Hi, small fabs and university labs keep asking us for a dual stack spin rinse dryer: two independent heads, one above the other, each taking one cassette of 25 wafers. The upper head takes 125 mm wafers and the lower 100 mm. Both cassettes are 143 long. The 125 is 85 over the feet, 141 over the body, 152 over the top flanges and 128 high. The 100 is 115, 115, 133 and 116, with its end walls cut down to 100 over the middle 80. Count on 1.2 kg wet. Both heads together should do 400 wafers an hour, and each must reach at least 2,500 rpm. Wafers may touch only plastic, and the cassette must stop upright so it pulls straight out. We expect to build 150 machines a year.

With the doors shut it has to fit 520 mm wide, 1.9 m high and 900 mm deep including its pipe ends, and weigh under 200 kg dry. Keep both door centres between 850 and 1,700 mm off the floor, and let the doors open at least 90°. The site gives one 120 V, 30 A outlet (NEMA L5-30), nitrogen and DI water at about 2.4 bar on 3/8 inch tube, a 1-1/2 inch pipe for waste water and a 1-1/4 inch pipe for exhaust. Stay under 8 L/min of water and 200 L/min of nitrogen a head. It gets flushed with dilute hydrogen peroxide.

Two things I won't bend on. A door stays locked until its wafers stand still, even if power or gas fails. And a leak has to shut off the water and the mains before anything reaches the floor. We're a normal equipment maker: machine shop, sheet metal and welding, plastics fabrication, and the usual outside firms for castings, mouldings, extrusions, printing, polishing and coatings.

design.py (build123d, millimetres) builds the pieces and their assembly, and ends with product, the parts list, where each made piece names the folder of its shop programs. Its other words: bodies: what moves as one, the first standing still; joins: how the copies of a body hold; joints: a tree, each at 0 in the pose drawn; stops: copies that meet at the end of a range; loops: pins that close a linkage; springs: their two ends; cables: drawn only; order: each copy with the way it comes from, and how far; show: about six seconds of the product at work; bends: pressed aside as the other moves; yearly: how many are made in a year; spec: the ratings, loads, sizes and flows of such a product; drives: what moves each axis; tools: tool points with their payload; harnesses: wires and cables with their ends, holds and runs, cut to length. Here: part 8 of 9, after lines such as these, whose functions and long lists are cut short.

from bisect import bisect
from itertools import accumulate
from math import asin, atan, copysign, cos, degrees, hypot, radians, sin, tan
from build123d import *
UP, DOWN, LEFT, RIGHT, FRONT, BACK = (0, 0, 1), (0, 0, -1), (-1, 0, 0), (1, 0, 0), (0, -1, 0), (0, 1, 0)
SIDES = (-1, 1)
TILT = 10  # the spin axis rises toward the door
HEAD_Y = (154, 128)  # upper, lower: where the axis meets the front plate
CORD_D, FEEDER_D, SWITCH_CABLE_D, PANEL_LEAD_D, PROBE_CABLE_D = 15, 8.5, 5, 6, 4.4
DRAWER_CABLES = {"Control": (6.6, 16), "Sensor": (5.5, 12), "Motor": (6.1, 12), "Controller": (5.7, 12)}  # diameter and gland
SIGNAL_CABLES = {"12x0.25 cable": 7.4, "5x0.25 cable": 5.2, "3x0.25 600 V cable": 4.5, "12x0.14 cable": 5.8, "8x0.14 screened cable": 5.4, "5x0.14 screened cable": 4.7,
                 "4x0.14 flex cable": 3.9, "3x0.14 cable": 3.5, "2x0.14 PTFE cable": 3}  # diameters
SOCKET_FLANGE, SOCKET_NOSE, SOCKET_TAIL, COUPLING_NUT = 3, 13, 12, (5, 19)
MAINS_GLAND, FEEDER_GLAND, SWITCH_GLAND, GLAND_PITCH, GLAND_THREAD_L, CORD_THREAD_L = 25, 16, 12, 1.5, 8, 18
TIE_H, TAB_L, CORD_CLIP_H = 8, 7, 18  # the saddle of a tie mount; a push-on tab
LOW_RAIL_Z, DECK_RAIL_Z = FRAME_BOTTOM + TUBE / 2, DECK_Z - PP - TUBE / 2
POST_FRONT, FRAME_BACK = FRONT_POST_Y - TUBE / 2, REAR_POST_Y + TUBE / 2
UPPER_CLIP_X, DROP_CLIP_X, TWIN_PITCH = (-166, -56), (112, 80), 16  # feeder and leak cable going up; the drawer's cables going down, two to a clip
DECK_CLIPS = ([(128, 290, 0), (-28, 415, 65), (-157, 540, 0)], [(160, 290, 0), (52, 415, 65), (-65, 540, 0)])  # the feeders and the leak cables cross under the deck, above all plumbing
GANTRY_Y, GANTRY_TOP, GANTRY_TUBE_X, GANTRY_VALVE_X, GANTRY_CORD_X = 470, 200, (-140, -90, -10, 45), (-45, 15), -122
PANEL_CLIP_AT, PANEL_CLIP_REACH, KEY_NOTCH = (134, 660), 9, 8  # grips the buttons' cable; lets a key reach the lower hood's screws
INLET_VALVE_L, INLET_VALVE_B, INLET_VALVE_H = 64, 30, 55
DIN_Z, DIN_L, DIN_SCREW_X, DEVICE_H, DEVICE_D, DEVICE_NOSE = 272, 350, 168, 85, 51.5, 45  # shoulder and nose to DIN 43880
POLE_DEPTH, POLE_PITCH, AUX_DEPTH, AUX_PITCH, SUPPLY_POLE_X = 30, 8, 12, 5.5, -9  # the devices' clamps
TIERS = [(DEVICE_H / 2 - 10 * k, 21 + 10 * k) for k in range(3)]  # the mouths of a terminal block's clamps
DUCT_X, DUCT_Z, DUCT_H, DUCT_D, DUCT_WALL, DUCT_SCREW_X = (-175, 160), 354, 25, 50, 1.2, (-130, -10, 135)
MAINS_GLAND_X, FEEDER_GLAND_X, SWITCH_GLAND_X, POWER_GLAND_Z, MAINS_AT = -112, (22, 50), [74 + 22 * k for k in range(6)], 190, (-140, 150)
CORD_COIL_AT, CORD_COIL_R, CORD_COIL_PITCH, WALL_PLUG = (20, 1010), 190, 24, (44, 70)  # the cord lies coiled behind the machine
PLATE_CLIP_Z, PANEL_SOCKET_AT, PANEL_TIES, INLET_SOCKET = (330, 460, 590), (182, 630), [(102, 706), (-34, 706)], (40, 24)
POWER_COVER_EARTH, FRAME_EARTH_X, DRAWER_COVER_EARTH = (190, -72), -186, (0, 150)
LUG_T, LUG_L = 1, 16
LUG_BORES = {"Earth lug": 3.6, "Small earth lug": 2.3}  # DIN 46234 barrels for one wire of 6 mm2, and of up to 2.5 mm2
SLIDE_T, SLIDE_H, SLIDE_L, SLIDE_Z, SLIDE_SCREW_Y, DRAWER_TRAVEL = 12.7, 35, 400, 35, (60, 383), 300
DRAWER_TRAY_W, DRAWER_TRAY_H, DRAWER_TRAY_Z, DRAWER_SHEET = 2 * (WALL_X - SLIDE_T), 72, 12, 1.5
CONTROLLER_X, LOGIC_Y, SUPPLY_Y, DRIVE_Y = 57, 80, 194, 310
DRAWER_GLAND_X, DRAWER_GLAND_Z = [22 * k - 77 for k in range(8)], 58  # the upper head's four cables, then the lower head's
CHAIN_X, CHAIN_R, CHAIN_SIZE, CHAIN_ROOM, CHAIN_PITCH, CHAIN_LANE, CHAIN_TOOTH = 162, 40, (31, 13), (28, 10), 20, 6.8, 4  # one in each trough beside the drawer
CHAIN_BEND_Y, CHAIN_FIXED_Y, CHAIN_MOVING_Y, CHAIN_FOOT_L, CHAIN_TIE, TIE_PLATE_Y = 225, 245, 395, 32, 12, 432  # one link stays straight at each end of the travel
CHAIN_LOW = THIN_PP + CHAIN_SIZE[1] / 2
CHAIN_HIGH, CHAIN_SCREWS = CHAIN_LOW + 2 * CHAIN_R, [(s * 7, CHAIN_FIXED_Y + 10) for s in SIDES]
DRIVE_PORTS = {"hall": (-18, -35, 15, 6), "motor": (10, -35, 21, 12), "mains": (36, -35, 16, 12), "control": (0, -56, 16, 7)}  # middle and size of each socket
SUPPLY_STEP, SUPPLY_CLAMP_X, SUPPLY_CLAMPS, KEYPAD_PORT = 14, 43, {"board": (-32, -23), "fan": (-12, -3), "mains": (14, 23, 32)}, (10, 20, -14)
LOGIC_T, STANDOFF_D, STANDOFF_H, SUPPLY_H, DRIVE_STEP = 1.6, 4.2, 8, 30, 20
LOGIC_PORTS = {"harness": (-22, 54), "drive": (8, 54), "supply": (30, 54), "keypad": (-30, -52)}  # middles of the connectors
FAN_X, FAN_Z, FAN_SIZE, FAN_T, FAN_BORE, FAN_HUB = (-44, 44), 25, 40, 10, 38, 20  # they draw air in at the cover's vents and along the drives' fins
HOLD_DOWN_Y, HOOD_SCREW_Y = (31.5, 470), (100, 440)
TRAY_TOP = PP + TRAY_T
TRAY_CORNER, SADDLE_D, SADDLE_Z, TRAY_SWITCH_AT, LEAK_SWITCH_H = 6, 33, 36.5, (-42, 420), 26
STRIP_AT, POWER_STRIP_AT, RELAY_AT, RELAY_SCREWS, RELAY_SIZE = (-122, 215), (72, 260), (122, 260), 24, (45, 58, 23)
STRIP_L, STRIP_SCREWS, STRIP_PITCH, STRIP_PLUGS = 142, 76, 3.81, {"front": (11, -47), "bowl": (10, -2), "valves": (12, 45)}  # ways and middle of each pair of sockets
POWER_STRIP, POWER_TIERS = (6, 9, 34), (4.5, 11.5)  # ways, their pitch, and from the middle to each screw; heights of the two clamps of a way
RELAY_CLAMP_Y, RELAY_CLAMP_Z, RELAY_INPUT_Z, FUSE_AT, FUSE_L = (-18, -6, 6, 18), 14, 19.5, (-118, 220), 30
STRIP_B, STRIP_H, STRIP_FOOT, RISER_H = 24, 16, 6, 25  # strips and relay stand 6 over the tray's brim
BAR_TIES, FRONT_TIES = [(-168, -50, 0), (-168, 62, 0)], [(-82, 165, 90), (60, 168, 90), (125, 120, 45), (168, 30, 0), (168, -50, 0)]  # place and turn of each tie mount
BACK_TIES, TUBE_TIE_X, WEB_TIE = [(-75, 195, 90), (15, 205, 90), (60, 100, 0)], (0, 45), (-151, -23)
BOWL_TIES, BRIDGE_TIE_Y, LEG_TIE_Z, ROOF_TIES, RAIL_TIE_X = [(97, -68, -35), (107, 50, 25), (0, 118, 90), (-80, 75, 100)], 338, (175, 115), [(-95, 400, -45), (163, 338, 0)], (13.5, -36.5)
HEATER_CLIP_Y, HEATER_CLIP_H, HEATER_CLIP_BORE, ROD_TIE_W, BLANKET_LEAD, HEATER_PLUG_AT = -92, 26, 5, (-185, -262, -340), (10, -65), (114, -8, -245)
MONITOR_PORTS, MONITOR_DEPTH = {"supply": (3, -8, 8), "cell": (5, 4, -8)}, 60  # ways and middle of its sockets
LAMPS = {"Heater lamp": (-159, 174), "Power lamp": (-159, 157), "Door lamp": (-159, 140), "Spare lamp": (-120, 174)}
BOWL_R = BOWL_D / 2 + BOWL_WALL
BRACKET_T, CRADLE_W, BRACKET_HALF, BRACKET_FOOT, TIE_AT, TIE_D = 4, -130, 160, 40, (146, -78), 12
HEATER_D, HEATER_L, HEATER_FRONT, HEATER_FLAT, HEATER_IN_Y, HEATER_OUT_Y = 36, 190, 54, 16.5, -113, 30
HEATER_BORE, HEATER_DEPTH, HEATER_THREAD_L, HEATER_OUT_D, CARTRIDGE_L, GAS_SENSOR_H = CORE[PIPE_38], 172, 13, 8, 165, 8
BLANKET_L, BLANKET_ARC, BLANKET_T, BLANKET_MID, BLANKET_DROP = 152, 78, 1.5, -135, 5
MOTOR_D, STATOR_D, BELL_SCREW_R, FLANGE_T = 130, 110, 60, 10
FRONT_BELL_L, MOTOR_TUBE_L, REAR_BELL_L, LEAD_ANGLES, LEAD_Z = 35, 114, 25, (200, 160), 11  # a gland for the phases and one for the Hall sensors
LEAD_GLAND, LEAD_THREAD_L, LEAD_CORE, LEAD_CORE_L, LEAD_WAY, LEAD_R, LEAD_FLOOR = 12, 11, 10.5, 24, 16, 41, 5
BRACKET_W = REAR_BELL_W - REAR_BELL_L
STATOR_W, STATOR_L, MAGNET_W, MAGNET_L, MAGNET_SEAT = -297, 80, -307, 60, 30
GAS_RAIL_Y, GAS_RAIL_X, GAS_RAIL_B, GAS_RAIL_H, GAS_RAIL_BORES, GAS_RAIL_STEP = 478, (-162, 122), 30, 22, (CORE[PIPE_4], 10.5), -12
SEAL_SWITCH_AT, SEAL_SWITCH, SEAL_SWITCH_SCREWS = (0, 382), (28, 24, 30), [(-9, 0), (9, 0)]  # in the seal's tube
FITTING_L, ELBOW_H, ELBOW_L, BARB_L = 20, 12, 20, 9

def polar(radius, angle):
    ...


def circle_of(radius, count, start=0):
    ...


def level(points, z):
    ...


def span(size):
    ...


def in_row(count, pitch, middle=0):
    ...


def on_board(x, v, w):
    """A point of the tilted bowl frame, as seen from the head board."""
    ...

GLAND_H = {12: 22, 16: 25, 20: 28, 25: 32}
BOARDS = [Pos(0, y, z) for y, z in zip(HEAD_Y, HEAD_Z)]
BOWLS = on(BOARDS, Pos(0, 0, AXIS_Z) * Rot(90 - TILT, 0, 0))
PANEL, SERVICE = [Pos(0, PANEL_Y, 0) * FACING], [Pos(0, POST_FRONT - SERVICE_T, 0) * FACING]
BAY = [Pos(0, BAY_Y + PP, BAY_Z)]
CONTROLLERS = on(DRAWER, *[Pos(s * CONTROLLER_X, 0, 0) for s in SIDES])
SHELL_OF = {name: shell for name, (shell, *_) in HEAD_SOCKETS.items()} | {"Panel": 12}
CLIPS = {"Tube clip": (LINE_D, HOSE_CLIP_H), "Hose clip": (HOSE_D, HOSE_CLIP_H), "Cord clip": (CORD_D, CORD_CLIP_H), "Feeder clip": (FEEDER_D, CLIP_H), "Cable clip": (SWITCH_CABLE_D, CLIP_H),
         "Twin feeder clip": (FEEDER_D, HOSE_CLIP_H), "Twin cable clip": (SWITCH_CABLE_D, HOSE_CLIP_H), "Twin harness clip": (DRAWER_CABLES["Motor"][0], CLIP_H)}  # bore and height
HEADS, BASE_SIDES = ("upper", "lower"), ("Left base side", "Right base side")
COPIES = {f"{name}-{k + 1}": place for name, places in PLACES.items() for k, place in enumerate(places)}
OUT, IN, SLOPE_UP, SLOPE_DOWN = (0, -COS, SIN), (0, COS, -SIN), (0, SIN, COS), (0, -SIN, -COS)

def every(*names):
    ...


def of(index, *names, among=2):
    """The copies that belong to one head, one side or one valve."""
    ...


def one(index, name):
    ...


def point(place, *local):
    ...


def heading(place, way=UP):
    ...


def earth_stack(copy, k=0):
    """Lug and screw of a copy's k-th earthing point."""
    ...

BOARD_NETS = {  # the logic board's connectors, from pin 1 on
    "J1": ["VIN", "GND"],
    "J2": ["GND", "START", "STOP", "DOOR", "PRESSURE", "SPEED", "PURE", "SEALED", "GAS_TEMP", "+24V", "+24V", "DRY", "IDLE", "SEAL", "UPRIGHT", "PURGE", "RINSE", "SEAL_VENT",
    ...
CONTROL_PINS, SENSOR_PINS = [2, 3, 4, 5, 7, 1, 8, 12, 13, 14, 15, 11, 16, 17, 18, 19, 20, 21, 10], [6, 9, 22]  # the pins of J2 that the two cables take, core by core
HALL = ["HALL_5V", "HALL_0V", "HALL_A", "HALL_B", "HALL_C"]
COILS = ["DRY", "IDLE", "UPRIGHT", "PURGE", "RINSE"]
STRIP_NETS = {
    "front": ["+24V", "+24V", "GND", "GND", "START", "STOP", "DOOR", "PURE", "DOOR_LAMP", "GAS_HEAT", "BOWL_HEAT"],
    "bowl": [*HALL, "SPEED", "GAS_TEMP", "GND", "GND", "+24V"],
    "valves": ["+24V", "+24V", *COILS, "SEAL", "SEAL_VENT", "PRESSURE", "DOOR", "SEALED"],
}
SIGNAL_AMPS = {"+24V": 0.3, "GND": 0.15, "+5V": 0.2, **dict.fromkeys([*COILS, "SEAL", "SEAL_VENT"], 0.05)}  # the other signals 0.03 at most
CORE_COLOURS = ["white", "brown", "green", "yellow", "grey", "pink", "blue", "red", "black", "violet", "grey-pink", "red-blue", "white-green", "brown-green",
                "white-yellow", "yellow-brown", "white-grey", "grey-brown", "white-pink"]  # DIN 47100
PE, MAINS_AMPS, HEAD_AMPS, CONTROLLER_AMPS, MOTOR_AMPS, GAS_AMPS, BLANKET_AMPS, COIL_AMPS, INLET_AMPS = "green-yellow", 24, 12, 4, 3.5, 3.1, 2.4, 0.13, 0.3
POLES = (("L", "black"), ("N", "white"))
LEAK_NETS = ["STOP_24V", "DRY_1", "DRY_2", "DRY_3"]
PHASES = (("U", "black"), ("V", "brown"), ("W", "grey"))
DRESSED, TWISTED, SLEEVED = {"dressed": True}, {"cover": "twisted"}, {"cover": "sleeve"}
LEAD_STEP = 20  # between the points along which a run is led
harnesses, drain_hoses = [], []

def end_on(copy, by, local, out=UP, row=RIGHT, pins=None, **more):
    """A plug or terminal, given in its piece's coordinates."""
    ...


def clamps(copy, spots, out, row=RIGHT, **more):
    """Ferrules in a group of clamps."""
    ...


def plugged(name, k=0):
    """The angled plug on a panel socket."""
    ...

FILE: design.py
def contacts(name, k, pins, **more):
    """The crimped contacts behind a panel socket."""
    pins, radius = list(pins), SHELL_OF[name] / 4 + 1
    spots = circle_of(radius, min(len(pins), 12), 90) + circle_of(radius / 2, 6) + [(0, 0)] if pins != ["PE"] else [(radius, 0)]
    return {**clamps(f"{name} socket-{k + 1}", dict(zip(pins, level(spots, -SOCKET_TAIL))), DOWN, **more), "by": "spring"}


def lug(copy, k=0):
    terminal = earth_stack(copy, k)[0]
    return {**end_on(terminal, "ring M4", (LUG_L, 0, LUG_BORES[terminal.rpartition("-")[0]] / 2 + LUG_T), RIGHT, UP), "on": copy, "drawn": terminal}


def in_line(by, frame, spot, along, **more):
    """A splice, or the place where a jacket ends."""
    return {"by": by, "at": point(frame, *spot), "along": heading(frame, along), **more}


def hold_of(copy, bundle):
    """How a clip, gland or tie mount holds a bundle of that diameter."""
    name, place = copy.rpartition("-")[0], COPIES[copy]
    if name.endswith("gland"):
        return {"by": copy, "at": point(place, 0, 0, 12), "along": heading(place)}
    eyes = {**{clip: (0, 0, height) for clip, (_, height) in CLIPS.items()}, "Wire eye": (0, 0, HEATER_CLIP_H), "Panel clip": (PANEL_CLIP_REACH, 0, PANEL_LEAD_D / 2 + 1.5)}
    return {"by" if name in eyes else "tie": copy, "at": point(place, *eyes.get(name, (0, 0, TIE_H + bundle / 2))), "along": heading(place, BACK)}


def twin_hold(copy, side):
    place = COPIES[copy]
    return {"by": copy, "at": point(place, span(TWIN_PITCH)[side], 0, CLIPS[copy.rpartition("-")[0]][1]), "along": heading(place, BACK)}


def bow(start, leaving, end, arriving, steps=24):
    """Points on the curve between two stations; where their directions allow, it is an arc."""
    chord = end - start
    reach = lambda way: chord.length / (1.5 + 1.5 * max(way.dot(chord.normalized()), -0.3))
    a, b = start + leaving * reach(leaving), end - arriving * reach(arriving)
    return [start * (1 - t) ** 3 + a * 3 * t * (1 - t) ** 2 + b * 3 * t * t * (1 - t) + end * t ** 3 for t in (k / steps for k in range(1, steps + 1))]


def via(stations, nodes, frame):
    """A run with its free lengths. Stations are ends, holds, and points of the frame, which may carry a direction."""
    spots = [Vector(nodes[s]["at"] if isinstance(s, str) else point(frame, *s[:3])) for s in stations]
    for k in (0, -1):
        node = nodes[stations[k]]
        spots[k] += Vector(node.get("out", (0, 0, 0))) * stand_out(node)
    ways = []
    for k, station in enumerate(stations):
        way = sum(((b - a).normalized() for a, b in zip(spots[max(k - 1, 0):], spots[max(k, 1):k + 2])), Vector()).normalized()
        node = nodes[station] if isinstance(station, str) else {"way": heading(frame, station[3])} if station[3:] else {}
        if "out" in node:
            way = Vector(node["out"]) * (-1 if k else 1)
        elif "by" in node or "tie" in node:
            way = Vector(node["along"]) * copysign(1, way.dot(Vector(node["along"])))
        ways.append(Vector(node.get("way", way)).normalized())
    run, curve = [stations[0]], [spots[0]]
    for k, station in enumerate(stations[1:], 1):
        curve += bow(spots[k - 1], ways[k - 1], spots[k], ways[k])
        if isinstance(station, str):
            reached = list(accumulate([(b - a).length for a, b in zip(curve, curve[1:])], initial=0))
            count = max(round(reached[-1] / LEAD_STEP), min(5, round(reached[-1] / 10)))
            run += [round(reached[-1] + 0.4), *[[round(v, 1) for v in curve[bisect(reached, reached[-1] * i / count)]] for i in range(1, count)], station]
            curve = curve[-1:]
    return run


def stand_out(end):
    """How far behind its socket or clamp a plug or terminal lets the wire go."""
    sizes = {"Micro-Fit": 8, "pluggable": 10, "JST": 2.8, "M12": 40, "Deutsch": 26, "ferrule": 5, "spring": 2, "spade": 12, "flag": 4}
    return 0 if "drawn" in end else sizes.get(end.get("by", "").split(" ")[0], 0)


def harness(name, after, frame, ends, runs, wires=(), cables=(), holds=None, bundle=4):
    """Runs list their stations, and last any more words; a station that names a clip, gland or tie mount is held by it."""
    holds, laid = dict(holds or {}), []
    for run in runs:
        *stations, more = run if isinstance(run[-1], dict) else [*run, {}]
        holds |= {s: hold_of(s, bundle) for s in stations if isinstance(s, str) and s in COPIES and s not in holds}
        laid.append({"via": via(stations, ends | holds, frame), **more})
    ends = {key: {word: value for word, value in end.items() if "board" not in end or word not in ("by", "at")} for key, end in ends.items()}  # a board gives its own plugs
    harnesses.append({"name": name, "after": after, "ends": ends, "holds": holds, "runs": laid, "wires": list(wires), "cables": list(cables)})


def cable(kind, diameter, start, end, cores):
    return {"kind": kind, "d": diameter, "from": start, "to": end, "cores": [[net, str(a), str(b), colour, amps] for net, a, b, colour, amps in cores]}


def tails(jacket, size, cores, targets):
    """The cores of a cable go on from the end of its jacket."""
    return [[net, f"{jacket}.{pin}", target, f"{size} mm2 {colour}", amps] for (net, pin, _, colour, amps), target in zip(cores, targets)]


def signal(net, start, end, size="AWG24"):
    colour = "red" if net in ("+24V", "+5V", "HALL_5V", "VIN") else "black" if net in ("GND", "HALL_0V") else "blue" if net in BOARD_NETS["J2"][11:21] else "yellow"
    return [net, start, end, f"{size} {colour}", SIGNAL_AMPS.get(net, 0.03)]


def signal_cable(kind, start, end, pins):
    """Pins: net, and pin at either end, core by core."""
    return cable(kind, SIGNAL_CABLES[kind], start, end, [(*core, colour, SIGNAL_AMPS.get(core[0], 0.03)) for core, colour in zip(pins, CORE_COLOURS)])


def strip_plug(h, name, side, **more):
    ways, y = STRIP_PLUGS[name]
    return end_on(one(h, "Terminal strip"), f"pluggable 3.81 {ways}", (side * STRIP_B / 2, y, STRIP_H / 2), (side, 0, 0), BACK, keyed="coding keys", **more)


def earth_lead(name, after, size, start, end, way=(), frame=Pos(0, 0, 0)):
    pin = next(iter(start.get("pins", "1")))
    harness(f"{name} earth", after, frame, {"a": start, "b": end}, [["a", *way, "b"]], [["PE", f"a.{pin}", "b.1", f"{size} mm2 flex {PE}"]])


def tube(name, after, stock, start, end, way=(), frame=Pos(0, 0, 0), holds=None):
    harness(name, after, frame, {"a": start, "b": end}, [["a", *way, "b"]], cables=[{"kind": stock[0], "d": stock[1], "from": "a", "to": "b"}], holds=holds, bundle=stock[1])


# ---------------------------------------------------------------- wiring of the base
BLOCKS = dict(zip(("upper", "lower", "inlet1", "inlet2", "pan", "tray1", "tray2", "buttons"), every("Mains terminals", "Control terminals")))
BLOCK_GLANDS = dict(zip(BLOCKS, every("Feeder gland", "Switch cable gland")))


def poles(copy, side, middle=0):
    """Live and neutral of a device on the top hat rail, above (1) or below (-1)."""
    return clamps(copy, {pole: (x, side * DEVICE_H / 2, POLE_DEPTH) for pole, x in zip("LN", in_row(2, POLE_PITCH, middle))}, (0, side, 0))


def tiers(name, side, count):
    return clamps(BLOCKS[name], {k + 1: (0, side * y, z) for k, (y, z) in enumerate(TIERS[:count])}, (0, side, 0), UP)


def ducted(name, depth, ends, wires):
    """A loom along the duct, with a branch down to each group of clamps."""
    first_end, *middle, last_end = sorted(ends, key=lambda key: ends[key]["at"][0])
    forks = {f"over {key}": {"at": point(SERVICE[0], ends[key]["at"][0], DUCT_Z, depth), "along": RIGHT} for key in middle}
    runs = [[*forks, {"in": "Wire duct-1", **DRESSED}], *[[fork, key, DRESSED] for fork, key in zip(forks, middle)]]
    for inner, key in ((middle[0], first_end), (middle[-1], last_end)):
        x = ends[key]["at"][0]
        runs.append([f"over {inner}", *[(x + DUCT_H / 2, DUCT_Z, depth, LEFT)] * (ends[inner]["at"][0] - x > DUCT_H), key, DRESSED])
    harness(name, earth_stack("Service plate-1", 1)[1], SERVICE[0], ends, runs, wires, holds=forks)


def gear_wiring():
    ends = {"isolator": poles("Isolator-1", 1), "control": poles("Control breaker-1", 1), "contactor": poles("Contactor-1", 1)}
    wires = [[f"{pole}1", f"isolator.{pole}", f"{to}.{pole}", f"6 mm2 flex {colour}", amps] for pole, colour in POLES for to, amps in (("contactor", MAINS_AMPS), ("control", 0.4))]
    for h, head in enumerate(HEADS):
        ends |= {f"breaker{h + 1}": poles(one(h, "Breaker"), 1), head: tiers(head, 1, 3), f"earth{h + 1}": lug("Service plate-1", h)}
        wires += [[f"{pole}_HEAD{h + 1}", f"breaker{h + 1}.{pole}", f"{head}.{tier}", f"2.5 mm2 flex {colour}", HEAD_AMPS] for (pole, colour), tier in zip(POLES, (3, 2))]
        wires.append(["PE", f"earth{h + 1}.1", f"{head}.1", f"2.5 mm2 flex {PE}"])
    ducted("Mains loom", POLE_DEPTH, ends, wires)

    def link(name, net, size, amps, start, end, drop, depth):
        middle = ((start["at"][0] + end["at"][0]) / 2, DIN_Z - DEVICE_H / 2 - drop, depth, RIGHT)
        harness(name, "Duct screw-1", SERVICE[0], {"a": start, "b": end}, [["a", middle, "b", DRESSED]], [[pole + net, f"a.{pole}", f"b.{pole}", f"{size} mm2 flex {colour}", amps] for pole, colour in POLES])

    link("Control supply link", "3", 1, 0.4, poles("Control breaker-1", -1), poles("Control supply-1", -1, SUPPLY_POLE_X), 46, 12)
    harness("Breaker links", "Duct screw-1", SERVICE[0], {"contactor": poles("Contactor-1", -1), "breaker1": poles("Breaker-1", -1), "breaker2": poles("Breaker-2", -1)},
            [["contactor", (-43, 203, 22, RIGHT), "breaker1", DRESSED], ["contactor", (-34, 192, 40, RIGHT), "breaker2", DRESSED]],
            [[f"{pole}2", f"contactor.{pole}", f"breaker{k}.{pole}", f"6 mm2 flex {colour}", HEAD_AMPS] for k in (1, 2) for pole, colour in POLES])

    small = lambda copy, *names: clamps(copy, {pin: (x, DEVICE_H / 2, AUX_DEPTH) for pin, x in zip(names, in_row(len(names), AUX_PITCH))}, BACK)
    ends = {"contactor": small("Contactor-1", "A1", "A2", 13, 14, 23, 24), "supply": small("Control supply-1", "P1", "P2", "M1", "M2"),
            **{name: tiers(name, 1, 2 + (name == "buttons")) for name in list(BLOCKS)[2:]}}
    links = [("STOP_24V", "supply.P1", "tray1.1", COIL_AMPS), ("DRY_1", "tray1.2", "tray2.1", COIL_AMPS), ("DRY_2", "tray2.2", "pan.1", COIL_AMPS), ("DRY_3", "pan.2", "buttons.1", COIL_AMPS),
             ("HOLD", "buttons.2", "contactor.13", COIL_AMPS), ("COIL", "buttons.3", "contactor.14", COIL_AMPS), ("COIL", "buttons.3", "contactor.A1", COIL_AMPS), ("STOP_0V", "contactor.A2", "supply.M1", COIL_AMPS),
             ("STOP_24V", "supply.P2", "contactor.23", 2 * INLET_AMPS), ("WATER", "contactor.24", "inlet1.1", 2 * INLET_AMPS), ("WATER", "inlet1.1", "inlet2.1", INLET_AMPS),
             ("STOP_0V", "supply.M2", "inlet1.2", 2 * INLET_AMPS), ("STOP_0V", "inlet1.2", "inlet2.2", INLET_AMPS)]
    ducted("Stop circuit loom", AUX_DEPTH, ends, [[net, a, b, "0.5 mm2 600 V " + ("white-blue" if net == "STOP_0V" else "blue"), amps] for net, a, b, amps in links])


def field_cable(name, after, block, size, cores, way, far, holds=None):
    """From a terminal block, through its gland in the service plate; cores from the lowest tier up, each with its pin at the far end."""
    gland = BLOCK_GLANDS[block]
    cores = [(net, k + 1, *rest) for k, (net, *rest) in enumerate(cores)]
    ends = {"block": tiers(block, -1, len(cores)), "jacket": in_line("strip", COPIES[gland], (0, 0, -GLAND_THREAD_L - 2), UP), "far": far}
    harness(name, after, Pos(0, 0, 0), ends, [["block", "jacket", DRESSED], ["jacket", gland, (*point(COPIES[gland], 0, 0, 28), BACK), *way, "far"]],
            tails("jacket", size, cores, [f"block.{k}" for k in (1, 2, 3)]), [cable(f"{len(cores)}x{size} cable", FEEDER_D if size > 1 else SWITCH_CABLE_D, "jacket", "far", cores)], holds)


def base_cables():
    after = "Back panel screw-1"
    round_shield = lambda block: (COPIES[BLOCK_GLANDS[block]].position.X + 4, 240, 232, (0.15, 0, 1))
    *leak_clips, low_clip, high_clip, left_clip, right_clip = every("Cable clip")
    for h, head in enumerate(HEADS):
        holds = {copy: twin_hold(copy, h) for copy in every("Twin feeder clip")}, {copy: twin_hold(copy, h) for copy in every("Twin cable clip")}
        under_rail = lambda k, y: [(DECK_CLIPS[k][-1][0] + span(TWIN_PITCH)[h], y, DECK_RAIL_Z - 22, BACK) for y in (HEAD_Y[1] + HOLD_DOWN_Y[1], y)]
        feeder = ([*under_rail(0, 655), (-163, 704, 775, UP), *every("Feeder clip"), (-165, 720, 1330)], [*under_rail(0, 625), (-160, 678, 790, UP)])[h]
        leak = ([*under_rail(1, 660), (-68, 706, 775, UP), *leak_clips], under_rail(1, 625))[h]
        field_cable(f"{head.title()} feeder", after, head, 2.5, [("PE", 3, PE, 0), (f"N_HEAD{h + 1}", 2, "white", HEAD_AMPS), (f"L_HEAD{h + 1}", 1, "black", HEAD_AMPS)],
                    [round_shield(head), *holds[0], *feeder], plugged("Feeder", h), holds[0])
        field_cable(f"{head.title()} leak cable", after, f"tray{h + 1}", 0.5, [(LEAK_NETS[h], 1, "brown", COIL_AMPS), (LEAK_NETS[h + 1], 2, "white", COIL_AMPS)],
                    [round_shield(f"tray{h + 1}"), *holds[1], *leak], plugged("Leak", h), holds[1])
        valve = end_on(one(h, "Inlet valve"), "M12 4", (0, INLET_SOCKET[0], INLET_VALVE_L / 2 + INLET_SOCKET[1]), keyed="alike: both valves switch together")
        field_cable(f"Inlet valve cable {h + 1}", after, f"inlet{h + 1}", 0.5, [("WATER", 4, "black", INLET_AMPS), ("STOP_0V", 3, "blue", INLET_AMPS)],
                    [(left_clip, right_clip)[h], (GANTRY_VALVE_X[h] - 8, 555, 228)], valve)
    field_cable("Pan switch lead", "Service plate screw-1", "pan", 0.5, [(LEAK_NETS[2], 1, "brown", COIL_AMPS), (LEAK_NETS[3], 2, "white", COIL_AMPS)], [(126, 290, 190)],
                end_on("Pan leak switch-1", "lead", (0, 0, LEAK_SWITCH_H)))
    buttons = [(LEAK_NETS[3], 1, "brown", COIL_AMPS), ("HOLD", 2, "white", COIL_AMPS), ("COIL", 4, "black", COIL_AMPS)]
    field_cable("Button cable", after, "buttons", 0.5, buttons, [(PANEL_SOCKET_AT[0], 240, 232, UP), low_clip, high_clip, (PANEL_SOCKET_AT[0], 222, 595, UP)], contacts("Panel", 0, (1, 2, 4)))

    # the loop lets the panel come forward far enough to reach the plug
    ends = {"plug": plugged("Panel"), "jacket": in_line("strip", COPIES["Panel clip-1"], (PANEL_CLIP_REACH, -16, PANEL_LEAD_D / 2 + 1.5), FRONT, body="service panel"),
            **{name.lower(): button_clamps(f"{name} switch-1") for name in ("Emergency", "Off", "On")}}
    cores = [(net, pin, pin, *rest) for net, pin, *rest in buttons]
    harness("Panel buttons", "Latch screw-1", Pos(0, 0, 0), ends,
            [["plug", (176, 135, 480, DOWN), (166, 88, 430, FRONT), (156, 42, 480, UP), "Panel clip-1", "jacket"], ["jacket", "Panel tie-1", "Panel tie-2"], ["Panel tie-1", (76, 60, 704), (68, 76, 688), "on"],
             ["Panel tie-1", (40, 55, 706), (18, 76, 690), "off"], ["Panel tie-2", (-64, 58, 704), (-76, 76, 688), "emergency"]],
            tails("jacket", 0.5, cores, ["emergency.1", "on.1", "on.2"]) + [["ARMED", "emergency.2", "off.1", "0.5 mm2 blue", COIL_AMPS], ["HOLD", "off.2", "on.1", "0.5 mm2 blue", COIL_AMPS]],
            [cable("3x0.5 flex cable", PANEL_LEAD_D, "jacket", "plug", cores)])

    cores = [("L", 1, "L", "black", MAINS_AMPS), ("N", 2, "N", "white", MAINS_AMPS), ("PE", 3, "PE", PE, 0)]
    ends = {"plug": end_on("Mains plug-1", "mould", (0, 0, 0), DOWN), "jacket": in_line("strip", COPIES["Mains gland-1"], (0, 0, -GLAND_THREAD_L - 2), UP),
            "isolator": poles("Isolator-1", -1), "earth": lug("Service plate-1", 3)}
    coil = [(*(Vector(CORD_COIL_AT) + Vector(polar(CORD_COIL_R - CORD_COIL_PITCH * k / 4, 180 - 90 * k)) + Vector(0, 0, CORD_D / 2)), (*polar(1, 90 - 90 * k), 0)) for k in range(9)]
    harness("Mains cord", earth_stack("Service plate-1", 3)[1], Pos(0, 0, 0), ends,
            [["jacket", "Mains gland-1", "Cord clip-1", (MAINS_AT[0], FRAME_BACK - 20, MAINS_AT[1], BACK), "Cord gland-1", (MAINS_AT[0], 800, MAINS_AT[1], BACK), *coil, "plug"],
             ["jacket", "isolator", DRESSED], ["jacket", (-121, 148, 202, (-1, 0, 0.8)), (-152, 167, 212, LEFT), "earth", DRESSED]],
            tails("jacket", 6, cores, ["isolator.L", "isolator.N", "earth.1"]), [cable("3x6 flex cable", CORD_D, "jacket", "plug", cores)])
    earth_lead("Power cover", earth_stack("Service plate-1", 2)[1], 6, lug("Service plate-1", 2), lug("Power cover-1"), [(203, 300, 20), (188, 275, 42), (172, 262, 26), (186, 245, 22)], SERVICE[0])
    earth_lead("Leak pan", earth_stack("Leak pan-1")[1], 6, lug("Service plate-1", 4), lug("Leak pan-1"), [(-168, 196, 146)])
    earth_lead("Frame", earth_stack("Clip gantry-1")[1], 6, lug("Service plate-1", 5), lug("Clip gantry-1"), [(FRAME_EARTH_X, 220, GANTRY_TOP, BACK)])


def button_clamps(copy):
    return clamps(copy, {k + 1: (x, 0, -42) for k, x in enumerate(span(POLE_PITCH))}, DOWN)

# ---------------------------------------------------------------- wiring of the drawer
def controller_wiring(h):
    head, unit, after = HEADS[h].title(), CONTROLLERS[h], earth_stack("Drawer tray-1")[1]
    board, supply, drive, control_tie, drive_tie = of(h, "Logic board", "Power supply", "Motor drive", "Tie mount")
    header = lambda ref, name, by, height: {"board": board, "ref": ref, "by": by, "at": point(COPIES[board], *LOGIC_PORTS[name], LOGIC_T + height), "out": UP}
    port = lambda name, by: end_on(drive, by, (*DRIVE_PORTS[name][:2], DRIVE_STEP))
    outputs = lambda name: clamps(supply, {k + 1: (SUPPLY_CLAMP_X, y, SUPPLY_STEP) for k, y in enumerate(SUPPLY_CLAMPS[name])}, UP, BACK)
    from_floor = lambda x, y, z, *way: (*point(unit.inverse(), x, y, z), *way)

    def to_head(name, x, y=DRIVE_Y + 5, z=DRAWER_GLAND_Z):
        """Ends, holds and runs of a cable from the end of its jacket over the drive, through gland, chain and trough, to its plug on the head."""
        k, key = list(DRAWER_CABLES).index(name), name.lower()
        lane, gland, plug = in_row(len(DRAWER_CABLES), -CHAIN_LANE, SIDES[h] * CHAIN_X)[k], one(h, f"{name} cable gland"), {**plugged(name, h), "fitted_in_place": True}
        tied = lambda copy, y, z: {"tie": copy, "at": point(BAY[0], lane, y, z), "along": BACK}
        holds = {f"{key} arm": tied(("Left tow arm-1", "Right tow arm-1")[h], SLIDE_L + CHAIN_TIE, CHAIN_HIGH), f"{key} foot": tied(one(h, "Energy chain"), CHAIN_FIXED_Y + CHAIN_FOOT_L - CHAIN_TIE / 2, CHAIN_LOW),
                 f"{key} trough": tied(one(h, "Tie plate"), TIE_PLATE_Y - CHAIN_TIE, CHAIN_LOW)}
        arm, foot, trough = holds
        holds[arm]["along"] = holds[foot]["along"] = FRONT
        mouth, nest = point(COPIES[gland], 0, 0, 28), (k, 3 - k)[h]
        turn_back = [from_floor(*mouth, BACK), from_floor((mouth[0] + lane) / 2, mouth[1] + 34 + 10 * nest, mouth[2] + 2, (SIDES[h], 0, 0.1))]
        bend = [from_floor(*point(BAY[0], lane, CHAIN_BEND_Y - y, z), way) for y, z, way in ((0, CHAIN_HIGH, FRONT), (CHAIN_R, CHAIN_LOW + CHAIN_R, DOWN), (0, CHAIN_LOW, BACK))]
        px, py, pz = plug["at"]
        outside = ([from_floor(px, py, 1320, UP)], [from_floor(lane - 45, 680, 1195), f"{key} clip", from_floor(-10 - 14 * k, 715, 1005 + 12 * k), from_floor(px, py, max(pz + 6, 925), DOWN)])[h]
        ends = {f"{key} jacket": in_line("strip", unit, (x, y, z), BACK, body="drawer"), f"{key} plug": plug}
        if h:
            holds[outside[1]] = {**twin_hold(every("Twin harness clip")[k // 2], k % 2), "after": plug["after"]}
        return ends, holds, [[f"{key} jacket", from_floor(*point(COPIES[gland], 0, 0, -12), BACK), gland, *turn_back, arm], [arm, *bend, foot, {"chain": True}], [foot, trough, *outside, f"{key} plug"]]

    coded = lambda nets: [(net, k + 1, k + 1, colour, SIGNAL_AMPS.get(net, 0.03)) for k, (net, colour) in enumerate(zip(nets, CORE_COLOURS))]
    control, sensor = coded([BOARD_NETS["J2"][pin - 1] for pin in CONTROL_PINS]), coded(HALL + [BOARD_NETS["J2"][pin - 1] for pin in SENSOR_PINS])
    (ends, holds, runs), more = to_head("Control", -33, SUPPLY_Y + 48, DRAWER_GLAND_Z + 5), to_head("Sensor", -14)
    ends |= {**more[0], "J2": header("J2", "harness", "Micro-Fit", 10), "hall": port("hall", "JST XH 5")}
    harness(f"{head} control and sensor cables", after, unit, ends, runs + more[2] + [["control jacket", control_tie, (-22, 155, 48), "J2"], ["sensor jacket", (-16, 260, 58), control_tie, TWISTED], ["sensor jacket", "hall"]],
            tails("control jacket", 0.14, control, [f"J2.{pin}" for pin in CONTROL_PINS]) + tails("sensor jacket", 0.14, sensor, [f"hall.{k + 1}" for k in range(5)] + [f"J2.{pin}" for pin in SENSOR_PINS]),
            [cable("19x0.14 flex cable", DRAWER_CABLES["Control"][0], "control jacket", "control plug", control),
             cable("8x0.14 screened flex cable", DRAWER_CABLES["Sensor"][0], "sensor jacket", "sensor plug", sensor)],
            holds | more[1], bundle=7)

    ends, holds, runs = to_head("Motor", 10)
    cores = [*[(net, k, k, colour, MOTOR_AMPS) for k, (net, colour) in enumerate(PHASES, 1)], ("PE", 4, 4, PE, 0)]
    harness(f"{head} motor cable", after, unit, ends | {"drive": port("motor", "pluggable 5.08 4")}, runs + [["motor jacket", "drive"]],
            tails("motor jacket", 0.5, cores, [f"drive.{k + 1}" for k in range(4)]), [cable("4x0.5 screened flex cable", DRAWER_CABLES["Motor"][0], "motor jacket", "motor plug", cores)], holds)

    ends, holds, runs = to_head("Controller", 34)
    ends |= {"drive": port("mains", "pluggable 5.08 3"), "supply": outputs("mains"), "earth": lug("Drawer tray-1", 2 * h), "bond": lug("Drawer tray-1", 2 * h + 1)}
    cores = [(f"L_FUSED{h + 1}", 1, 1, "black", CONTROLLER_AMPS), (f"N_HEAD{h + 1}", 2, 2, "white", CONTROLLER_AMPS), ("PE", 3, 3, PE, 0)]
    runs += [["controller jacket", "drive"], ["controller jacket", (24, 262, 56), (17, 240, 25, DOWN), "earth"], ["drive", (42, 246, 54, FRONT), "supply"], ["supply", (36, 230, 42), (24, 240, 20, DOWN), "bond"]]
    harness(f"{head} controller cable", after, unit, ends, runs,
            tails("controller jacket", 0.75, cores, ["drive.1", "drive.2", "earth.1"]) + [[net, f"drive.{pin}", f"supply.{pin}", f"0.75 mm2 {colour}", min(amps, 0.6)] for net, pin, _, colour, amps in cores]
            + [["PE", "bond.1", "supply.3", f"0.75 mm2 {PE}"]], [cable("3x0.75 flex cable", DRAWER_CABLES["Controller"][0], "controller jacket", "controller plug", cores)], holds)

    straight = lambda ref, size: [signal(net, f"{ref}.{k}", f"unit.{k}", size) for k, net in enumerate(BOARD_NETS[ref], 1)]
    harness(f"{head} board supply", after, unit, {"J1": header("J1", "supply", "pluggable", 12), "unit": outputs("board")}, [["J1", (36, 150, 50, BACK), "unit", TWISTED]],
            [[*wire[:4], 1] for wire in straight("J1", "AWG20")])
    harness(f"{head} drive link", after, unit, {"J3": header("J3", "drive", "Micro-Fit", 10), "unit": port("control", "Micro-Fit 2x5")},
            [["J3", (8, 154, 47), drive_tie, (2, 234, 48), "unit"]], straight("J3", "AWG24"), bundle=5.4)
    harness(f"{head} keypad lead", after, unit, {"J4": header("J4", "keypad", "Micro-Fit", 10), "unit": end_on(one(h, "Keypad"), "JST XH 4", KEYPAD_PORT, DOWN)},
            [["J4", (-12, 30, 43, RIGHT), (30, 48, 42, BACK), (-5, 70, 40, LEFT), (-24, 86, 40, BACK), (-6, 100, 40, RIGHT), "unit"]],
            cables=[signal_cable("4x0.14 flex cable", "J4", "unit", [(net, k, k) for k, net in enumerate(BOARD_NETS["J4"], 1)])])
    fan = end_on(one(h, "Fan"), "lead", (FAN_SIZE / 2, 8, FAN_T / 2), RIGHT, BACK)
    harness(f"{head} fan lead", every("Fan nut")[-1], unit, {"fan": fan, "supply": {**outputs("fan"), "after": after}}, [["fan", (55, 366, 22), "floor", (55, 222, 26), (52, 200, 40, FRONT), "supply", TWISTED]],
            [[net, f"fan.{k}", f"supply.{k}", f"AWG24 {colour}", 0.05] for k, (net, colour) in enumerate((("VIN", "red"), ("GND", "black")), 1)],
            holds={"floor": {"by": "tape", "on": "Drawer tray-1", "at": point(unit, 55, DRIVE_Y - 10, 2 * DRAWER_SHEET), "along": BACK}})


# ---------------------------------------------------------------- wiring of a head
def head_mains(h):
    head, board, live, neutral, fused = HEADS[h].title(), BOARDS[h], f"L_HEAD{h + 1}", f"N_HEAD{h + 1}", f"L_FUSED{h + 1}"
    back, tray, relay, closed = one(h, "Head back"), one(h, "Drip tray"), one(h, "Heater relay"), one(h, "Head back screw")
    ways = in_row(*POWER_STRIP[:2])  # from the front: the blankets' link, three of neutral, two of live
    (high, middle, low), (*_, floor, corner), (foot, right, top, left) = of(h, "Back tie"), of(h, "Tray tie"), of(h, "Bowl tie")
    heated, coupling = one(h, "Heater cartridge"), {"by": "Deutsch 8", "at": point(BOWLS[h], *HEATER_PLUG_AT), "row": RIGHT}
    fork = lambda *spot: {"at": point(board, *spot), "along": FRONT}

    # strip and relay are wired before their splash cover goes on; the branch to the heaters' socket is a bow, so that the bowl floats on its mounts
    ends = {"strip": clamps(one(h, "Power strip"), {f"{k}{tier}": (-STRIP_B / 2, y, z) for k, y in enumerate(ways, 1) for tier, z in zip("ab", POWER_TIERS)}, LEFT, BACK),
            "relay": clamps(relay, {k: (RELAY_SIZE[0] / 2, y, RELAY_CLAMP_Z) for k, y in enumerate(RELAY_CLAMP_Y, 1)}, RIGHT, BACK),
            "feeder": contacts("Feeder", h, (1, 2), after=closed), "controller": contacts("Controller", h, (1, 2), after=closed),
            "fuse": end_on(one(h, "Fuse holder"), "spade 6.3", (0, 0, -FUSE_L), DOWN, pitch=POLE_PITCH, after=closed), "socket": {**coupling, "out": SLOPE_DOWN, "mates": f"{head} heaters.plug", "after": heated}}
    heater_pins = [("GAS_L", "relay.2", "flow.1", GAS_AMPS), (neutral, "strip.3a", "cartridge.2", GAS_AMPS), ("BOWL_L", "relay.1", "right.1", 2 * BLANKET_AMPS), ("BOWL_LIMIT", "strip.1a", "right.2", BLANKET_AMPS),
                   (neutral, "strip.2a", "right.3", BLANKET_AMPS), ("BOWL_LIMIT", "strip.1b", "left.1", BLANKET_AMPS), (neutral, "strip.2b", "left.2", BLANKET_AMPS)]
    hot = lambda net, start, end, amps: [net, start, end, "AWG16 silicone " + ("white" if net == neutral else "black"), amps]
    wires = [[live, "feeder.1", "strip.6a", "2.5 mm2 flex black", HEAD_AMPS], [neutral, "feeder.2", "strip.4a", "2.5 mm2 flex white", HEAD_AMPS], [live, "strip.6b", "fuse.1", "2.5 mm2 flex black", CONTROLLER_AMPS],
             [fused, "fuse.2", "controller.1", "1 mm2 flex black", CONTROLLER_AMPS], [neutral, "strip.4b", "controller.2", "1 mm2 flex white", CONTROLLER_AMPS],
             [live, "strip.5a", "relay.3", "2.5 mm2 flex black", GAS_AMPS], [live, "strip.5b", "relay.4", "2.5 mm2 flex black", 2 * BLANKET_AMPS]]
    holds = {"behind": fork(45, 350, 28), "beside": fork(29, 298, 42), **{tie: {**hold_of(tie, 8.4), "after": heated if tie == foot else closed} for tie in (high, middle, low, foot)}}
    harness(f"{head} head mains", one(h, "Terminal screw"), board, ends,
            [["feeder", (-138, 482, 200, RIGHT), high], ["controller", (-120, 486, 176), high], ["fuse", (-104, 462, 216, RIGHT), (-92, 486, 204, BACK), high],
             [high, middle, low, (52, 466, 42), floor, "behind", "beside", (33, 274, 45), "strip"], ["behind", (72, 336, 26), corner, (170, 300, 45, FRONT), "relay"], ["beside", (25, 262, 64), (42, 238, 90), foot, SLEEVED | DRESSED], [foot, "socket"]],
            wires + [hot(net, clamp, f"socket.{k}", amps) for k, (net, clamp, _, amps) in enumerate(heater_pins, 1)], holds=holds, bundle=8.4)
    earth_lead(f"{head} feeder", earth_stack(back)[1], 2.5, contacts("Feeder", h, ["PE"]), lug(back, 0), [(-161, 491, 184, DOWN)], board)
    earth_lead(f"{head} controller", earth_stack(back)[1], 1.5, contacts("Controller", h, ["PE"]), lug(back, 1), [(-139, 494, 148, DOWN)], board)
    earth_lead(f"{head} tray", closed, 2.5, lug(back, 2), lug(tray))
    earth_lead(f"{head} bowl", closed, 2.5, lug(back, 3), lug(one(h, "Motor bracket")), [(-84, 496, 166, FRONT), (-72, 452, 180, FRONT)], board)
    earth_lead(f"{head} front plate", of(h, "Arm screw")[-1], 2.5, lug(tray, 1), lug(of(h, "Plate arm")[1]), [(130, 47, 54, UP)], board)

    eye, (angle, w) = one(h, "Wire eye"), BLANKET_LEAD
    blanket = lambda name, turn: end_on(one(h, name), "lead", (*polar(BOWL_R + BLANKET_T, turn), w), (*polar(1, turn), 0), (*polar(1, turn + 90), 0), pitch=3.5)
    ends = {"plug": {**coupling, "out": SLOPE_UP, "mates": f"{head} head mains.socket"}, "right": blanket("Switched blanket", angle), "left": blanket("Plain blanket", -2 * angle),
            "flow": end_on(one(h, "Heater pressure switch"), "spade 6.3", (0, 0, 34), pitch=11), "limit": end_on(one(h, "Heater thermostat"), "flag", (0, -3, HEATER_D / 2 + 14), FRONT, pitch=POLE_PITCH),
            "cartridge": end_on(one(h, "Heater cartridge"), "lead", (0, 0, 14), pitch=5)}
    wires = [hot(net, f"plug.{k}", lead, amps) for k, (net, _, lead, amps) in enumerate(heater_pins, 1)] + [hot("GAS_FLOW", "flow.2", "limit.1", GAS_AMPS), hot("GAS_LIMIT", "limit.2", "cartridge.1", GAS_AMPS)]
    harness(f"{head} heaters", heated, board, ends,
            [["plug", right, top, left],
             [right, on_board(104, 70, -252), on_board(130, 70, -258), on_board(160, 42, -240), on_board(168, 30, -218), "right"], [left, on_board(-130, 56, -248), on_board(-160, 43, -226), "left"],
             [left, on_board(-122, 78, -268), on_board(-136, 112, -298), "cartridge"], [left, on_board(-135, 82, -258), on_board(-162, 132, -262), eye, "limit"],
             [eye, on_board(-135, 176, -196), on_board(-92, 194, -216), "flow"]], wires, bundle=7.8)

    # the stator's leads are threaded out as the rear bell goes on
    ends = {"stator": stator_leads(h, 0), "socket": contacts("Motor", h, (1, 2, 3, 4), after=closed)}
    harness(f"{head} motor leads", of(h, "Motor gland")[1], board, ends, [[*out_of_motor(h, 0), on_board(-112, -38, -424), "socket", SLEEVED]],
            [[net, f"stator.{k}", f"socket.{k}", f"AWG20 PTFE {colour}", MOTOR_AMPS * (net != "PE")] for k, (net, colour) in enumerate((*PHASES, ("PE", PE)), 1)])


def stator_leads(h, k):
    return end_on(one(h, "Motor stator"), "lead", (*polar(LEAD_R - 4, LEAD_ANGLES[k]), -STATOR_L), DOWN, (*polar(1, LEAD_ANGLES[k] + 90), 0), pitch=1.5)


def out_of_motor(h, k):
    along = heading(Rot(90 - TILT, 0, 0), (*polar(1, LEAD_ANGLES[k]), 0))
    inside, outside = ((*on_board(*polar(radius, LEAD_ANGLES[k]), BRACKET_W + LEAD_Z), along) for radius in (LEAD_R + 13, MOTOR_D / 2 + GLAND_H[LEAD_GLAND] + 2))
    return ["stator", (*on_board(*polar(LEAD_R - 4, LEAD_ANGLES[k]), BRACKET_W + LEAD_Z + 17), IN), inside, of(h, "Motor gland")[k], outside]


def head_signals(h):
    head, board, closed = HEADS[h].title(), BOARDS[h], one(h, "Head back screw")
    front_tie, rear_tie, trunk_tie, strip_tie, bowl_tie, *_ = of(h, "Tray tie")

    # from the two sockets to the inner side of the strip, and on to the heater relay; laid in the tray before the bowl goes on
    ends = {"control": contacts("Control", h, range(1, 20), after=closed), "sensor": contacts("Sensor", h, range(1, 9), after=closed), **{name: strip_plug(h, name, 1) for name in STRIP_PLUGS},
            "relay": end_on(one(h, "Heater relay"), "JST XH 3", (-RELAY_SIZE[0] / 2, 0, RELAY_INPUT_Z), LEFT, BACK),
            "bared": in_line("strip", board, (-76, 236, TRAY_TOP + TIE_H + 5), BACK)}  # low, so that the sensor cable's cores stay clear of the bowl's rim
    contact, front = {BOARD_NETS["J2"][pin - 1]: k for k, pin in enumerate(CONTROL_PINS, 1)}, STRIP_NETS["front"]
    contact_for = {"valves": contact, "front": contact | {"+24V": CONTROL_PINS.index(11) + 1}}
    cables = [signal_cable("12x0.14 cable", "control", plug, [(net, pins[net], k) for k, net in enumerate(STRIP_NETS[plug], 1)]) for plug, pins in contact_for.items()]
    sensors = signal_cable("8x0.14 screened cable", "bared", "sensor", [(net, k, k) for k, net in enumerate(STRIP_NETS["bowl"][:8], 1)])
    wires = tails("bared", 0.14, sensors["cores"], [f"bowl.{k + 1}" for k in range(8)]) + [signal("+24V", "front.1", "bowl.10"), signal("GND", "front.3", "bowl.9")]
    cables += [sensors, signal_cable("3x0.25 600 V cable", "front", "relay", [(front[way - 1], way, k) for k, way in enumerate((2, 10, 11), 1)])]
    harness(f"{head} head trunk", one(h, "Terminal screw"), board, ends,
            [["control", rear_tie], ["sensor", (-98, 468, 112, (0.1, -0.15, -1)), rear_tie], [rear_tie, trunk_tie, strip_tie, "bared", bowl_tie, (-72, 178, 33), "front"], [trunk_tie, (-66, 290, 42), "valves"], ["bared", "bowl"],
             [trunk_tie, (-42, 368, 52, RIGHT), (8, 326, 66), (62, 266, 60), "relay"]], wires, cables, bundle=12)
    harness(f"{head} tray switch lead", one(h, "Terminal screw"), board, {"switch": end_on(one(h, "Tray leak switch"), "lead", (0, 0, LEAK_SWITCH_H)), "socket": contacts("Leak", h, (1, 2), after=closed)},
            [["switch", (-46, 446, 66, BACK), "socket"]], cables=[cable("2x0.5 cable", SWITCH_CABLE_D, "switch", "socket", [(LEAK_NETS[h + k], k + 1, k + 1, colour, COIL_AMPS) for k, colour in enumerate(("brown", "white"))])])

    # front plate
    fitted = of(h, "Arm screw")[-1]
    low, high, top_left, top_right, corner, right, bottom = of(h, "Front tie")
    monitor = lambda name: end_on(one(h, "Monitor"), f"pluggable 3.81 {MONITOR_PORTS[name][0]}", (*MONITOR_PORTS[name][1:], -MONITOR_DEPTH), DOWN)
    lamps = ("gas", "power", "door", "bowl")
    ends = {"front": strip_plug(h, "front", -1, after=fitted), "start": button_clamps(one(h, "Start switch")), "stop": button_clamps(one(h, "Stop switch")), "monitor": monitor("supply"),
            "reed": end_on(one(h, "Reed switch"), "lead", (0, 14, -3), BACK, pitch=2), **{key: end_on(one(h, lamp), "spade 2.8", (0, 0, -26), DOWN, pitch=4.4) for key, lamp in zip(lamps, LAMPS)},
            "lamps jacket": in_line("strip", BOWLS[h], (BAR_TIES[0][0], 0, -22), BACK), "lamps": in_line("splice", BOWLS[h], (BAR_TIES[0][0], 35, -22), BACK),
            "switches jacket": in_line("strip", BOWLS[h], (-5, FRONT_TIES[1][1], -13), RIGHT), "switches": in_line("splice", BOWLS[h], (30, FRONT_TIES[1][1], -13), RIGHT)}
    targets = {"lamps": {1: "lamps.1", 3: "power.2", 9: "door.2", 10: "gas.2", 11: "bowl.2"}, "switches": {2: "switches.1", 4: "monitor.2", 6: "stop.2", 7: "reed.2", 8: "monitor.3"}}
    cables = [signal_cable("5x0.25 cable", "front", f"{key} jacket", [(front[way - 1], way, way) for way in ways]) for key, ways in targets.items()]
    wires = [wire for lead, ways in zip(cables, targets.values()) for wire in tails(lead["to"], 0.25, lead["cores"], ways.values())]
    wires += [signal("+24V", f"{splice}.1", f"{key}.1") for splice, keys in (("lamps", lamps), ("switches", ("stop", "reed", "monitor")), ("front", ["start"])) for key in keys] + [signal("START", "front.5", "start.2")]
    harness(f"{head} front plate", one(h, "Front tie"), board, ends,
            [["front", (-172, 140, 42, FRONT), front_tie, (-155, 52, 52), (-155, 30, 105), low, "lamps jacket", "lamps", high, on_board(-142, 122, -14), top_left, "switches jacket", "switches",
              top_right, corner, right, bottom, (156, 30, 105), (155, 36, 62), "stop"],
             [front_tie, (-156, 55, 32), "start"], [high, on_board(-166, 106, -40), on_board(-162, 128, -54), "door"], [high, on_board(-172, 110, -42), on_board(-168, 145, -56), "power"],
             [high, on_board(-175, 120, -44), on_board(-168, 162, -58), "gas"], [high, on_board(-150, 120, -36), on_board(-128, 160, -54), "bowl"],
             [top_right, on_board(96, 134, -8), "reed"], [top_right, on_board(105, 170, -50), on_board(124, 168, -90), "monitor"]],
            wires, cables, {front_tie: {**hold_of(front_tie, 9), "after": fitted}, low: hold_of(low, 9), high: hold_of(high, 8)}, bundle=5.6)

    # valve bridge
    leg_high, leg_low, roof, probe_tie, *_ = of(h, "Bridge tie")
    right, left = of(h, "Rail tie")
    coils = dict(zip(COILS, of(h, "Solenoid"))) | {"SEAL": one(h, "Seal valve")}
    ends = {"valves": strip_plug(h, "valves", -1, after=of(h, "Bridge screw")[-1]), **{net.lower(): end_on(copy, "lead", (0, 0, 38), pitch=2) for net, copy in coils.items()},
            "supply": end_on(one(h, "Supply pressure switch"), "spade 6.3", (0, 0, 34), pitch=11), "sealed": end_on(one(h, "Seal pressure switch"), "spade 4.8", (0, 0, SEAL_SWITCH[2]), pitch=POLE_PITCH),
            "bared": in_line("strip", board, (-166, 286, 52), (0, 0.98, 0.2)), "jacket": in_line("strip", board, (-130, 365, 228), (0.7, 0.7, 0.15)),
            "common": in_line("splice", board, (-78, 417, 229), (0.7, 0.7, -0.1))}
    targets = ["common.1", "supply.1", *[f"{net.lower()}.2" for net in coils], "seal.3", "supply.2", "sealed.1", "sealed.2"]  # the coils' own leads are crimped to the cores, under shrink sleeve
    lead = signal_cable("12x0.25 cable", "bared", "jacket", [(net, way, way) for way, net in enumerate(STRIP_NETS["valves"], 1)])
    wires = tails("bared", 0.25, lead["cores"], [f"valves.{way}" for _, way, *_ in lead["cores"]]) + tails("jacket", 0.25, lead["cores"], targets)
    wires += [signal("+24V", "common.1", f"{net.lower()}.1") for net in coils]
    runs = [["sealed", (-14, 405, 312), (-33, 440, 300), left], [left, (-48, 441, 227), "common", SLEEVED], [right, (-8, 448, 222), (-50, 434, 221), "common", SLEEVED],
            ["common", roof, "jacket", leg_high, leg_low, "bared", "valves"]]
    for key in [*map(str.lower, coils), "supply"]:
        x, _, z = point(board.inverse(), *ends[key]["at"])
        tie, tie_x = (left, RAIL_TIE_X[1]) if x < 0 else (right, RAIL_TIE_X[0])
        runs.append([key, ((x + tie_x) / 2, GAS_RAIL_Y - 13, z + 20 + stand_out(ends[key])), (tie_x, GAS_RAIL_Y - 26, 290, DOWN), tie])
    harness(f"{head} valve bridge", one(h, "Gas rail screw"), board, ends, runs, wires, [lead], bundle=7.4)

    # the motor's Hall leads end in a plug; the sensors on the floating bowl gather on its left tie rod
    gland = of(h, "Motor gland")[1]
    coupling, outward = {"by": "Micro-Fit 2x3", "at": point(COPIES[gland], 0, 0, 55), "row": OUT}, heading(COPIES[gland])
    ends = {"stator": stator_leads(h, 1), "plug": {**coupling, "out": heading(COPIES[gland], DOWN), "mates": f"{head} bowl sensors.hall", "after": one(h, "Sensor screw"), "fitted_in_place": True}}
    harness(f"{head} Hall leads", gland, board, ends, [[*out_of_motor(h, 1), "plug", SLEEVED]], [signal(net, f"stator.{k}", f"plug.{k}", "AWG22 PTFE") for k, net in enumerate(HALL, 1)])
    tied = lambda w: {"tie": one(h, "Tie rod"), "at": point(BOWLS[h], -TIE_AT[0] - TIE_D / 2 - 3.5, TIE_AT[1], w), "along": OUT}
    taped = lambda angle: {"by": "tape", "on": one(h, "Bowl shell"), "at": point(BOWLS[h], *polar(BOWL_R + 2, angle), -45), "along": heading(BOWLS[h], (*polar(1, angle + 90), 0))}
    holds = {**dict(zip(("ahead", "behind", "rear"), map(tied, ROD_TIE_W))), "high": taped(160), "low": taped(195), "fork": {"at": tied(ROD_TIE_W[1] + 20)["at"], "along": OUT},
             "web": {"tie": one(h, "Motor bracket"), "at": point(BOWLS[h], *WEB_TIE, BRACKET_W + 3.5), "along": SLOPE_UP}}
    ends = {"bowl": strip_plug(h, "bowl", -1, after=of(h, "Mount nut")[-1], fitted_in_place=True), "hall": {**coupling, "out": outward, "mates": f"{head} Hall leads.plug"}, "speed": end_on(one(h, "Speed sensor"), "lead", (-6, 0, 6), LEFT, BACK, pitch=1.5),
            "gas": end_on(one(h, "Gas sensor"), "lead", (5, 0, GAS_SENSOR_H - 2), RIGHT, BACK, pitch=1.5)}
    leads = (("5x0.14 screened cable", "hall", (1, 2, 3, 4, 5)), ("3x0.14 cable", "speed", (10, 9, 6)), ("2x0.14 PTFE cable", "gas", (7, 8)))  # with their ways on the plug
    harness(f"{head} bowl sensors", one(h, "Sensor screw"), board, ends,
            [["hall", on_board(-150, 36, -411), "web"], ["speed", on_board(-112, 6, -440), on_board(-122, 12, -414), on_board(-142, 12, -412), "web", SLEEVED],
             ["web", on_board(-153, -64, -394), "rear", "behind", "fork"],
             ["gas", "high", "low", on_board(-164, -52, -100), on_board(-170, -60, -145), "ahead", SLEEVED], ["ahead", "fork"], ["fork", (-175, 208, 72, DOWN), "bowl"]],
            cables=[signal_cable(kind, key, "bowl", [(STRIP_NETS["bowl"][way - 1], k, way) for k, way in enumerate(ways, 1)]) for kind, key, ways in leads], holds=holds)

    # resistivity cell: electrodes and thermometer
    cores = [(net, k + 1, k + 1, colour, 0.01) for k, (net, colour) in enumerate(zip(("CELL_A", "CELL_B", "CELL_T1", "CELL_T2"), CORE_COLOURS))]
    screened = [cable("4x0.14 screened cable", PROBE_CABLE_D, "a", "b", cores)]
    harness(f"{head} monitor cable", fitted, board, {"a": contacts("Probe", h, (1, 2, 3, 4)), "b": monitor("cell")}, [["a", probe_tie, (168, 220, 275), "b"]], cables=screened, bundle=PROBE_CABLE_D)
    harness(f"{head} probe lead", one(h, "Probe plug"), board, {"a": end_on(one(h, "Probe"), "lead", (0, 0, 30)), "b": plugged("Probe", h)}, [["a", (0, 550, 170, UP), "b"]], cables=screened)


# ---------------------------------------------------------------- tubes and hoses
# Nitrogen: inlet stub, union, regulator with gauge, head. Water: inlet stub, inlet valve, regulator with gauge, head.
# Waste: drain box, hose, header, and from there water to the drain and nitrogen to the exhaust.
def fitting(copy, local=(0, 0, FITTING_L), out=UP):
    return end_on(copy, "fitting", local, out)


def elbow(copy):
    return fitting(copy, (0, ELBOW_L, ELBOW_H), BACK)
